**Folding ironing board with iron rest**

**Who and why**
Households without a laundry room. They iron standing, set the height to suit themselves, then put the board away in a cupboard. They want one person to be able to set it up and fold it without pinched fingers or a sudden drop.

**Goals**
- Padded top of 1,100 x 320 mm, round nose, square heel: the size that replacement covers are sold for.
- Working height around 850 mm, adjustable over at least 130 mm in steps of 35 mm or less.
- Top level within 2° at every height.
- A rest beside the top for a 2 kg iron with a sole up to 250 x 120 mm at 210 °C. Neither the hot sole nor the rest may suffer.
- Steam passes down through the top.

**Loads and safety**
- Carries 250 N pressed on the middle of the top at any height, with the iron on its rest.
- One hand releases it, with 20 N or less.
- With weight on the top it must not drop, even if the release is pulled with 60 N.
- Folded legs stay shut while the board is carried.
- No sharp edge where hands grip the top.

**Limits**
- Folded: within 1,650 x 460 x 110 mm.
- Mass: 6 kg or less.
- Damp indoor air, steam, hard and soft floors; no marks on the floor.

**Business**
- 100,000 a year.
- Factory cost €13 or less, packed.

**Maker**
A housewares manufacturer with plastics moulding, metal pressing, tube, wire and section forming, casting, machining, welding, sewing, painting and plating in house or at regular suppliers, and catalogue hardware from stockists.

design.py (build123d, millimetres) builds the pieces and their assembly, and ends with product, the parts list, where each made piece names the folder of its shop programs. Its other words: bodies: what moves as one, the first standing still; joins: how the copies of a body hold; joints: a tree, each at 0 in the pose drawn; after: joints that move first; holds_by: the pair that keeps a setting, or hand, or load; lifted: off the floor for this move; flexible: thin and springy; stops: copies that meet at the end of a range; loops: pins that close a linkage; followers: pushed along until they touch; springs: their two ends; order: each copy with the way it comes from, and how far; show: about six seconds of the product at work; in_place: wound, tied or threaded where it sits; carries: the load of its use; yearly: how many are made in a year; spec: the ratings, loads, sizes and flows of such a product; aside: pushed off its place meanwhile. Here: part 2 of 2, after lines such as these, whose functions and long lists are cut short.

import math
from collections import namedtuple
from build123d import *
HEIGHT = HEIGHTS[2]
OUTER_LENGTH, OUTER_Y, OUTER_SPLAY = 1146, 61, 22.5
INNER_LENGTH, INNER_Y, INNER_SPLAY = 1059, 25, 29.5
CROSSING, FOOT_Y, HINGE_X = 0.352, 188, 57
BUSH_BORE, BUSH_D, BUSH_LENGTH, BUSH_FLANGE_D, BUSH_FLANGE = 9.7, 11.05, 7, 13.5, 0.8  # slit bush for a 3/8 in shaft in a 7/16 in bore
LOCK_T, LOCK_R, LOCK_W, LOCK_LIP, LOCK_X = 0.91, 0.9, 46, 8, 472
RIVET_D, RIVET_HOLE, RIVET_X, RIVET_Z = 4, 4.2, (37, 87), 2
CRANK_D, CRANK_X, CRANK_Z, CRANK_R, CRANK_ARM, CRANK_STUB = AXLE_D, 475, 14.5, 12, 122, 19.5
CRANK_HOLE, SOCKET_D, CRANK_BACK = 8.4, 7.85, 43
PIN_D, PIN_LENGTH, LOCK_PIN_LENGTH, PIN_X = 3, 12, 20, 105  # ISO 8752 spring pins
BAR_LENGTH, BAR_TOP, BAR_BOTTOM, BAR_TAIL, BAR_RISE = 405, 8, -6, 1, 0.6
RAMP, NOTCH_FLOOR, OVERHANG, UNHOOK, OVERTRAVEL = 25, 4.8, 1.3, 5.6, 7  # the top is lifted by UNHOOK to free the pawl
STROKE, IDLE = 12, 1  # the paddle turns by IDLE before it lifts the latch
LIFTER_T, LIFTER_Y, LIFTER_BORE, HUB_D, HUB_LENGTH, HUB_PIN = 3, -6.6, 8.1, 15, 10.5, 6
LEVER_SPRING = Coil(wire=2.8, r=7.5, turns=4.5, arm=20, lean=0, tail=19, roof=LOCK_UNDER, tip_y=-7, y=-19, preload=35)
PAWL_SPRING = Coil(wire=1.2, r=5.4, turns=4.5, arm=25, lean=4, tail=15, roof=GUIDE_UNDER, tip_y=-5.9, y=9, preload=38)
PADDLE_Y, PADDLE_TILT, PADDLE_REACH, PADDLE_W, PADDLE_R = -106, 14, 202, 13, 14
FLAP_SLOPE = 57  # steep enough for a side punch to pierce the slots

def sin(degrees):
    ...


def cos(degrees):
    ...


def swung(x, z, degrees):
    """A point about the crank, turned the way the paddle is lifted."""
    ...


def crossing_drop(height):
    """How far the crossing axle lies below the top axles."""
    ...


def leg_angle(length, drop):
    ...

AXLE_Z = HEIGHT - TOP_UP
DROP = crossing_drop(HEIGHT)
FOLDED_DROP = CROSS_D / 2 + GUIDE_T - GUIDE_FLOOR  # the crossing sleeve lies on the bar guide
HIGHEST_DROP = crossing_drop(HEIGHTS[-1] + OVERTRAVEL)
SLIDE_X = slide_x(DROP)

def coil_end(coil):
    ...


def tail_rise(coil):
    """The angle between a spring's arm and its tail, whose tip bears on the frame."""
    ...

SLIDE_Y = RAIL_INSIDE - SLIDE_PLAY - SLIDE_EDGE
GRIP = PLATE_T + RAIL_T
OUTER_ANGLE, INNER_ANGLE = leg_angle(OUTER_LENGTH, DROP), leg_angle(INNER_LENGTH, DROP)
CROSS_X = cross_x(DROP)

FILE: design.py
def made(material, finish, *names):
    return {name: {"folder": name.lower().replace(" ", "_"), "material": material, "finish": finish} for name in names}


def copies(name, *numbers):
    return [f"{name}-{n}" for n in numbers]


def fold(drop):
    return leg_angle(OUTER_LENGTH, drop) - OUTER_ANGLE

def spring(copy, coil, body):
    """From the tip of its tail on the frame to the tip of its hook."""
    tail, tip = swung(-coil.tail, coil.r, tail_rise(coil) + coil.lean), swung(-coil.arm, -coil.r, coil.lean)
    return {"copy": copy, "from": ["top", [CRANK_X + tail[0], coil_end(coil), AXLE_Z + CRANK_Z + tail[1]]],
            "to": [body, [CRANK_X + tip[0], coil.tip_y, AXLE_Z + CRANK_Z + tip[1]]]}


def drawn_back(by, *moved):
    """The crank, or what is on it, drawn back toward the near rail."""
    return {copy: [0, -by, 0] for copy in moved}


SILVER, GREY, BLACK = "#c3c7c9 paint", "#9a9da0 paint", "#1c1c1c paint"
Y = [0, 1, 0]
RAISED, FOLDED, UNHOOKED = fold(HIGHEST_DROP), fold(FOLDED_DROP), fold(crossing_drop(HEIGHT + UNHOOK))
CRANK_FREE = drawn_back(CRANK_BACK, "Crank-1")
GUIDE_FREE = drawn_back(CRANK_STUB - LIFTER_Y, "Crank-1", "Lever spring-1", "Lifter-1", "Lock pin-2")
RAIL_RIBS, FREE_RIBS = [*copies("Long rib", 1, 2, 3, 4, 5), "Lock member-1", "Middle rib-1", "Short rib-1"], ["Nose rib-1", "Tip rib-1"]

product = {
    "name": "Folding ironing board with iron rest",
    "yearly": 100000,
    "pieces": {
        **made("steel DC01", GREY, "Deck", "Rail", "Bar guide"),
        **made("structural steel S355", GREY, "Long rib", "Middle rib", "Short rib", "Nose rib", "Tip rib", "Lock member"),
        **made("felt", "white felt", "Felt pad"), **made("fabric", "#a0a0a0 fabric", "Cover"),
        **made("structural steel S355", SILVER, "Outer leg", "Inner leg", "Nose brace", "Heel brace", "Slide axle", "Crossing sleeve"),
        **made("cold-heading steel C10C", SILVER, "Crossing axle"),
        **made("structural steel S355", "zinc steel", "Hinge axle", "Crank", "Notched bar"),
        **made("high-strength steel S700MC", "zinc steel", "Latch"),
        **made("zinc", "zinc", "Lifter"),
        **made("spring steel", "zinc steel", "Lever spring", "Pawl spring"),  # zinc-flake coat
        **made("acetal (POM)", "black plastic", "Keeper", "Slide", "Crossing spacer"),
        **made("PP", "#c4161c plastic", "Paddle"), **made("PP", "black plastic", "Spacer"), **made("TPE", "black plastic", "Foot", "Notch plug"),
        **made("steel DC01", BLACK, "Iron rest"), **made("structural steel S355", BLACK, "Rest arm"), **made("silicone", "#9aa3a5 rubber", "Rest pad"),
        "Binding": {"bought": "cotton bias binding 22 mm", "material": "fabric", "finish": "#a0a0a0 fabric", "grams": 10},
        "Drawcord": {"bought": "polyester drawcord 2 mm", "material": "fabric", "finish": "white fabric", "grams": 5},
        "Cord stopper": {"bought": "sprung cord-lock clip for 2 mm cord", "material": "acetal (POM)", "finish": "black plastic", "grams": 2},
        "Rivet": {"bought": f"RIVET {RIVET_D}x{GRIP:.1f}"},
        "Spring pin": {"bought": f"slotted spring pin {PIN_D} x {PIN_LENGTH}, zinc-flake coated", "material": "spring steel", "finish": "zinc steel", "grams": 0.4},
        "Lock pin": {"bought": f"slotted spring pin {PIN_D} x {LOCK_PIN_LENGTH}, zinc-flake coated", "material": "spring steel", "finish": "zinc steel", "grams": 0.7},
        "Bush": {"bought": "slit flanged plain bush for 3/8 in shaft", "material": "PA6", "finish": "black plastic", "grams": 0.2, "flexible": True},
        "Push nut": {"bought": "push-on retaining clip for 5/16 in shaft, zinc-flake coated", "material": "spring steel", "finish": "zinc steel", "grams": 0.5},
    },
    "bodies": {
        "top": ["Deck-1"],
        "lever": ["Crank-1", "Lifter-1", *copies("Lock pin", 2, 3), "Paddle-1", "Spring pin-1", "Push nut-3"],
        "latch": ["Latch-1", "Lock pin-1"],
        "outer legs": [*copies("Outer leg", 1, 2), "Nose brace-1", "Crossing axle-1", *copies("Crossing spacer", 1, 2), *copies("Foot", 1, 2)],
        "inner legs": [*copies("Inner leg", 1, 2), "Heel brace-1", "Crossing sleeve-1", "Slide axle-1", *copies("Bush", 1, 2, 3),
                       *copies("Crossing spacer", 3, 4), *copies("Foot", 3, 4)],
        "far slide": ["Slide-1"],
        "near slide": ["Slide-2"],
        "bar": ["Notched bar-1"],
    },
    "joins": [
        *[[rib, other, "weld"] for rib in RAIL_RIBS for other in ("Rail-1", "Rail-2", "Deck-1")],  # spot welds
        *[[rib, "Deck-1", "weld"] for rib in FREE_RIBS], ["Bar guide-1", "Lock member-1", "weld"],  # spot welds
        *[[arm, "Iron rest-1", "weld"] for arm in copies("Rest arm", 1, 2)],  # TIG stitches
        *[[leg_copy, "Crossing axle-1", "weld"] for leg_copy in copies("Outer leg", 1, 2)],  # TIG plug welds, with the arc on the spigot
        *[[leg_copy, "Slide axle-1", "weld"] for leg_copy in copies("Inner leg", 1, 2)],  # TIG, round the holes in the outer walls
        *[[leg_copy, "Crossing sleeve-1", "weld"] for leg_copy in copies("Inner leg", 1, 2)],  # TIG, at the inner walls, away from the bushes' seats
        *[[f"{pair} leg-{n}", strip, "weld"] for pair, strip in (("Outer", "Nose brace-1"), ("Inner", "Heel brace-1")) for n in (1, 2)],  # projection welds
        *[[f"Foot-{n}", leg_copy, "press"] for n, leg_copy in enumerate(copies("Outer leg", 1, 2) + copies("Inner leg", 1, 2), 1)],
        *[[f"Crossing spacer-{n}", rod, "snap"] for n, rod in enumerate(2 * ["Crossing axle-1"] + 2 * ["Slide axle-1"], 1)],
        *[[pad_copy, "Iron rest-1", "snap"] for pad_copy in copies("Rest pad", 1, 2, 3, 4)], ["Notch plug-1", "Deck-1", "snap"],
        *[[nut_copy, "Hinge axle-1", "clamp"] for nut_copy in copies("Push nut", 1, 2)],
        ["Push nut-3", "Crank-1", "clamp"], ["Lock pin-3", "Crank-1", "press"], ["Paddle-1", "Crank-1", "press"],
        *[["Spring pin-1", other, "press"] for other in ("Crank-1", "Paddle-1")],
        *[["Lock pin-2", other, "press"] for other in ("Crank-1", "Lifter-1")], ["Lock pin-1", "Latch-1", "press"],
        ["Binding-1", "Cover-1", "sew"], ["Felt pad-1", "Cover-1", "sew"], ["Cord stopper-1", "Drawcord-1", "clamp"],
    ],
    "joints": [
        {"name": "release", "type": "hinge", "on": "top", "moves": "lever", "at": [CRANK_X, 0, AXLE_Z + CRANK_Z], "axis": Y, "range": [0, STROKE],
         "after": {"fold": UNHOOKED}},
        {"name": "pawl", "type": "hinge", "on": "top", "moves": "latch", "at": [CRANK_X, 0, AXLE_Z + CRANK_Z], "axis": Y, "range": [0, STROKE - IDLE]},
        {"name": "fold", "type": "hinge", "on": "top", "moves": "outer legs", "at": [HINGE_X, 0, AXLE_Z], "axis": Y, "range": [FOLDED, RAISED],
         "after": {"release": STROKE, "pawl": STROKE - IDLE}, "holds_by": ["Lock pin-1", "Notched bar-1"], "lifted": True},
        {"name": "cross", "type": "hinge", "on": "outer legs", "moves": "inner legs", "at": [CROSS_X, 0, AXLE_Z - DROP], "axis": Y},
        *[{"name": body, "type": "slide", "on": "top", "moves": body, "at": [x, y, AXLE_Z], "axis": [1, 0, 0]}
          for body, x, y in (("far slide", SLIDE_X, SLIDE_Y), ("near slide", SLIDE_X, -SLIDE_Y), ("bar", CRANK_X, 0))],
    ],
    "loops": [{"between": ["inner legs", body], "at": [SLIDE_X, y, AXLE_Z], "axis": Y} for body, y in (("far slide", SLIDE_Y), ("near slide", -SLIDE_Y), ("bar", 0))],
    "followers": [{"joint": "pawl", "between": ["Lock pin-1", "Lifter-1"], "toward": -1}],
    "stops": [*[{"joint": "release", "at": end, "between": ["Lifter-1", "Bar guide-1"]} for end in (0, STROKE)],
              {"joint": "fold", "at": FOLDED, "between": ["Crossing sleeve-1", "Bar guide-1"]},
              {"joint": "fold", "at": RAISED, "between": ["Notched bar-1", "Bar guide-1"]}],
    "springs": [spring("Lever spring-1", LEVER_SPRING, "lever"), spring("Pawl spring-1", PAWL_SPRING, "latch")],
    "order": [
        {"put": copies("Rail", 1, 2)},
        {"put": RAIL_RIBS, "from": [0, 0, 1], "travel": 20},
        {"put": ["Bar guide-1"], "from": [0, 0, -1], "travel": 40},
        {"put": ["Crank-1"], "from": [0, -1, 0], "travel": 130},
        {"put": ["Deck-1"], "from": [0, 0, 1], "travel": 50},
        {"put": FREE_RIBS, "from": [0, 0, -1], "travel": 40},  # the top is then coated, with the plated crank drawn back and sleeved
        {"put": ["Lever spring-1"], "path": [[0, 11, 0], [0, 0, -40]], "aside": CRANK_FREE},
        {"put": ["Lifter-1"], "from": [0, 0, -1], "travel": 40, "aside": {**CRANK_FREE, **drawn_back(10, "Lever spring-1")}},
        {"put": ["Lock pin-2"], "from": [sin(PADDLE_TILT), 0, -cos(PADDLE_TILT)], "travel": 30},
        {"put": ["Keeper-1"], "path": [[0, 0, -10], [45, 0, 0], [0, 0, -30]], "aside": GUIDE_FREE},
        {"put": ["Latch-1"], "from": [0, 0, -1], "travel": 50, "aside": GUIDE_FREE},

        {"put": ["Lock pin-3"], "from": [sin(PADDLE_TILT), 0, -cos(PADDLE_TILT)], "travel": 30},
        {"put": ["Paddle-1"], "path": [[-40 * cos(PADDLE_TILT), 0, -40 * sin(PADDLE_TILT)], [0, 0, -40]]},
        {"put": ["Spring pin-1"], "path": [[0, -15, 0], [0, 0, -30]]},
        {"group": "legs", "steps": [
            {"put": ["Crossing sleeve-1"]},
            {"put": ["Inner leg-1"], "from": [0, -1, 0], "travel": 40}, {"put": ["Inner leg-2"], "from": [0, 1, 0], "travel": 40},
            {"put": ["Slide axle-1"], "from": [0, 1, 0], "travel": 130},
            {"put": ["Heel brace-1"], "from": [0, 0, 1], "travel": 30},
            {"put": ["Crossing axle-1"], "from": [0, 1, 0], "travel": 130},
            {"put": ["Outer leg-1"], "from": [0, 1, 0], "travel": 40}, {"put": ["Outer leg-2"], "from": [0, -1, 0], "travel": 40},
            {"put": ["Nose brace-1"], "from": [0, 0, 1], "travel": 30},  # the legs are then coated, hung open with the sleeve held clear of its axle
            *[{"put": [f"Bush-{n}"], "path": [[0, side * BUSH_LENGTH, 0], [0, 0, 30]]} for n, side in ((1, 1), (2, -1))],
            {"put": ["Bush-3"], "from": [0, 0, 1], "travel": 30},
            {"put": ["Notched bar-1"], "path": [[0, -BUSH_LENGTH, 0], [0, 0, -30]]},
            {"put": copies("Crossing spacer", 1, 2, 3, 4), "from": [0, 0, 1], "travel": 40},
            {"put": ["Slide-1"], "from": [0, 1, 0], "travel": 30}, {"put": ["Slide-2"], "from": [0, -1, 0], "travel": 30}]},
        {"put": ["@legs"], "path": [[LOCK_X + LOCK_W / 2 + BAR_LENGTH + 10 - SLIDE_X, 0, 0], [0, 0, -60]]},
        {"put": ["Lock pin-1"], "path": [[0, LOCK_PIN_LENGTH + 1, 0], [0, 0, -30]]},  # squeezed in with pin pliers, over a notch
        {"put": ["Pawl spring-1"], "path": [[0, 20, 0], [0, 0, -40]]},
        {"put": ["Push nut-3"], "path": [[0, 8, 0], [0, 0, -40]]},
        {"group": "rest", "steps": [
            {"put": ["Iron rest-1"]},
            {"put": copies("Rest arm", 1, 2), "from": [0, 0, -1], "travel": 30},  # the rest is then coated
            {"put": copies("Rest pad", 1, 2), "from": [0, -sin(FLAP_SLOPE), cos(FLAP_SLOPE)], "travel": 15},
            {"put": copies("Rest pad", 3, 4), "from": [0, sin(FLAP_SLOPE), cos(FLAP_SLOPE)], "travel": 15}]},
        {"put": ["@rest"], "from": [0, 0, -1], "travel": 60},
        *[{"put": [f"Spacer-{n}"], "path": [[40, 0, 14], [0, -side * 12, 0], [60, 0, -40]]} for n, side in ((1, 1), (2, -1))],
        {"put": ["Hinge axle-1"], "from": [0, 1, 0], "travel": 260},
        {"put": copies("Rivet", 1, 2), "from": [0, 1, 0], "travel": 10}, {"put": copies("Rivet", 3, 4), "from": [0, -1, 0], "travel": 10},
        {"put": ["Push nut-1"], "path": [[0, 8, 0], [0, 0, -30]]}, {"put": ["Push nut-2"], "path": [[0, -8, 0], [0, 0, -30]]},
        {"put": ["Notch plug-1"], "from": [0, 0, -1], "travel": 30},
        *[{"put": [f"Foot-{n}"], "from": [way * cos(splay) * cos(angle), side * sin(splay), -cos(splay) * sin(angle)], "travel": 35}
          for n, (way, side, splay, angle) in enumerate([(1, 1, OUTER_SPLAY, OUTER_ANGLE), (1, -1, OUTER_SPLAY, OUTER_ANGLE),
                                                         (-1, -1, INNER_SPLAY, INNER_ANGLE), (-1, 1, INNER_SPLAY, INNER_ANGLE)], 1)],
        {"group": "cover", "steps": [
            {"put": ["Cover-1"]}, {"put": ["Felt pad-1"], "from": [0, 0, -1], "travel": 40},
            {"put": ["Binding-1"], "from": [0, 0, -1], "travel": 20}, {"put": ["Drawcord-1"], "in_place": "threaded"}]},
        {"put": ["@cover"], "from": [0, 0, 1], "travel": 40},
        {"put": ["Cord stopper-1"], "path": [[-32, 0, 0], [0, 0, -30]]},
    ],
    "show": [{"move": {joint: value}, "seconds": seconds} for joint, value, seconds in (
        ("fold", UNHOOKED, 0.4), ("release", STROKE, 0.5), ("fold", FOLDED, 1.8), ("release", 0, 0.5),
        ("release", STROKE, 0.5), ("fold", UNHOOKED, 1.8), ("release", 0, 0.5), ("fold", 0, 0.3))],
    "carries": [{"on": ["Cover-1"], "newtons": 250}, {"on": ["Iron rest-1"], "newtons": 20}],
    "spec": {"size": [None, 420, HEIGHT], "grams": 5700, "loads": [{"joint": "release", "newtons": 60}]},  # fingers at full force
}
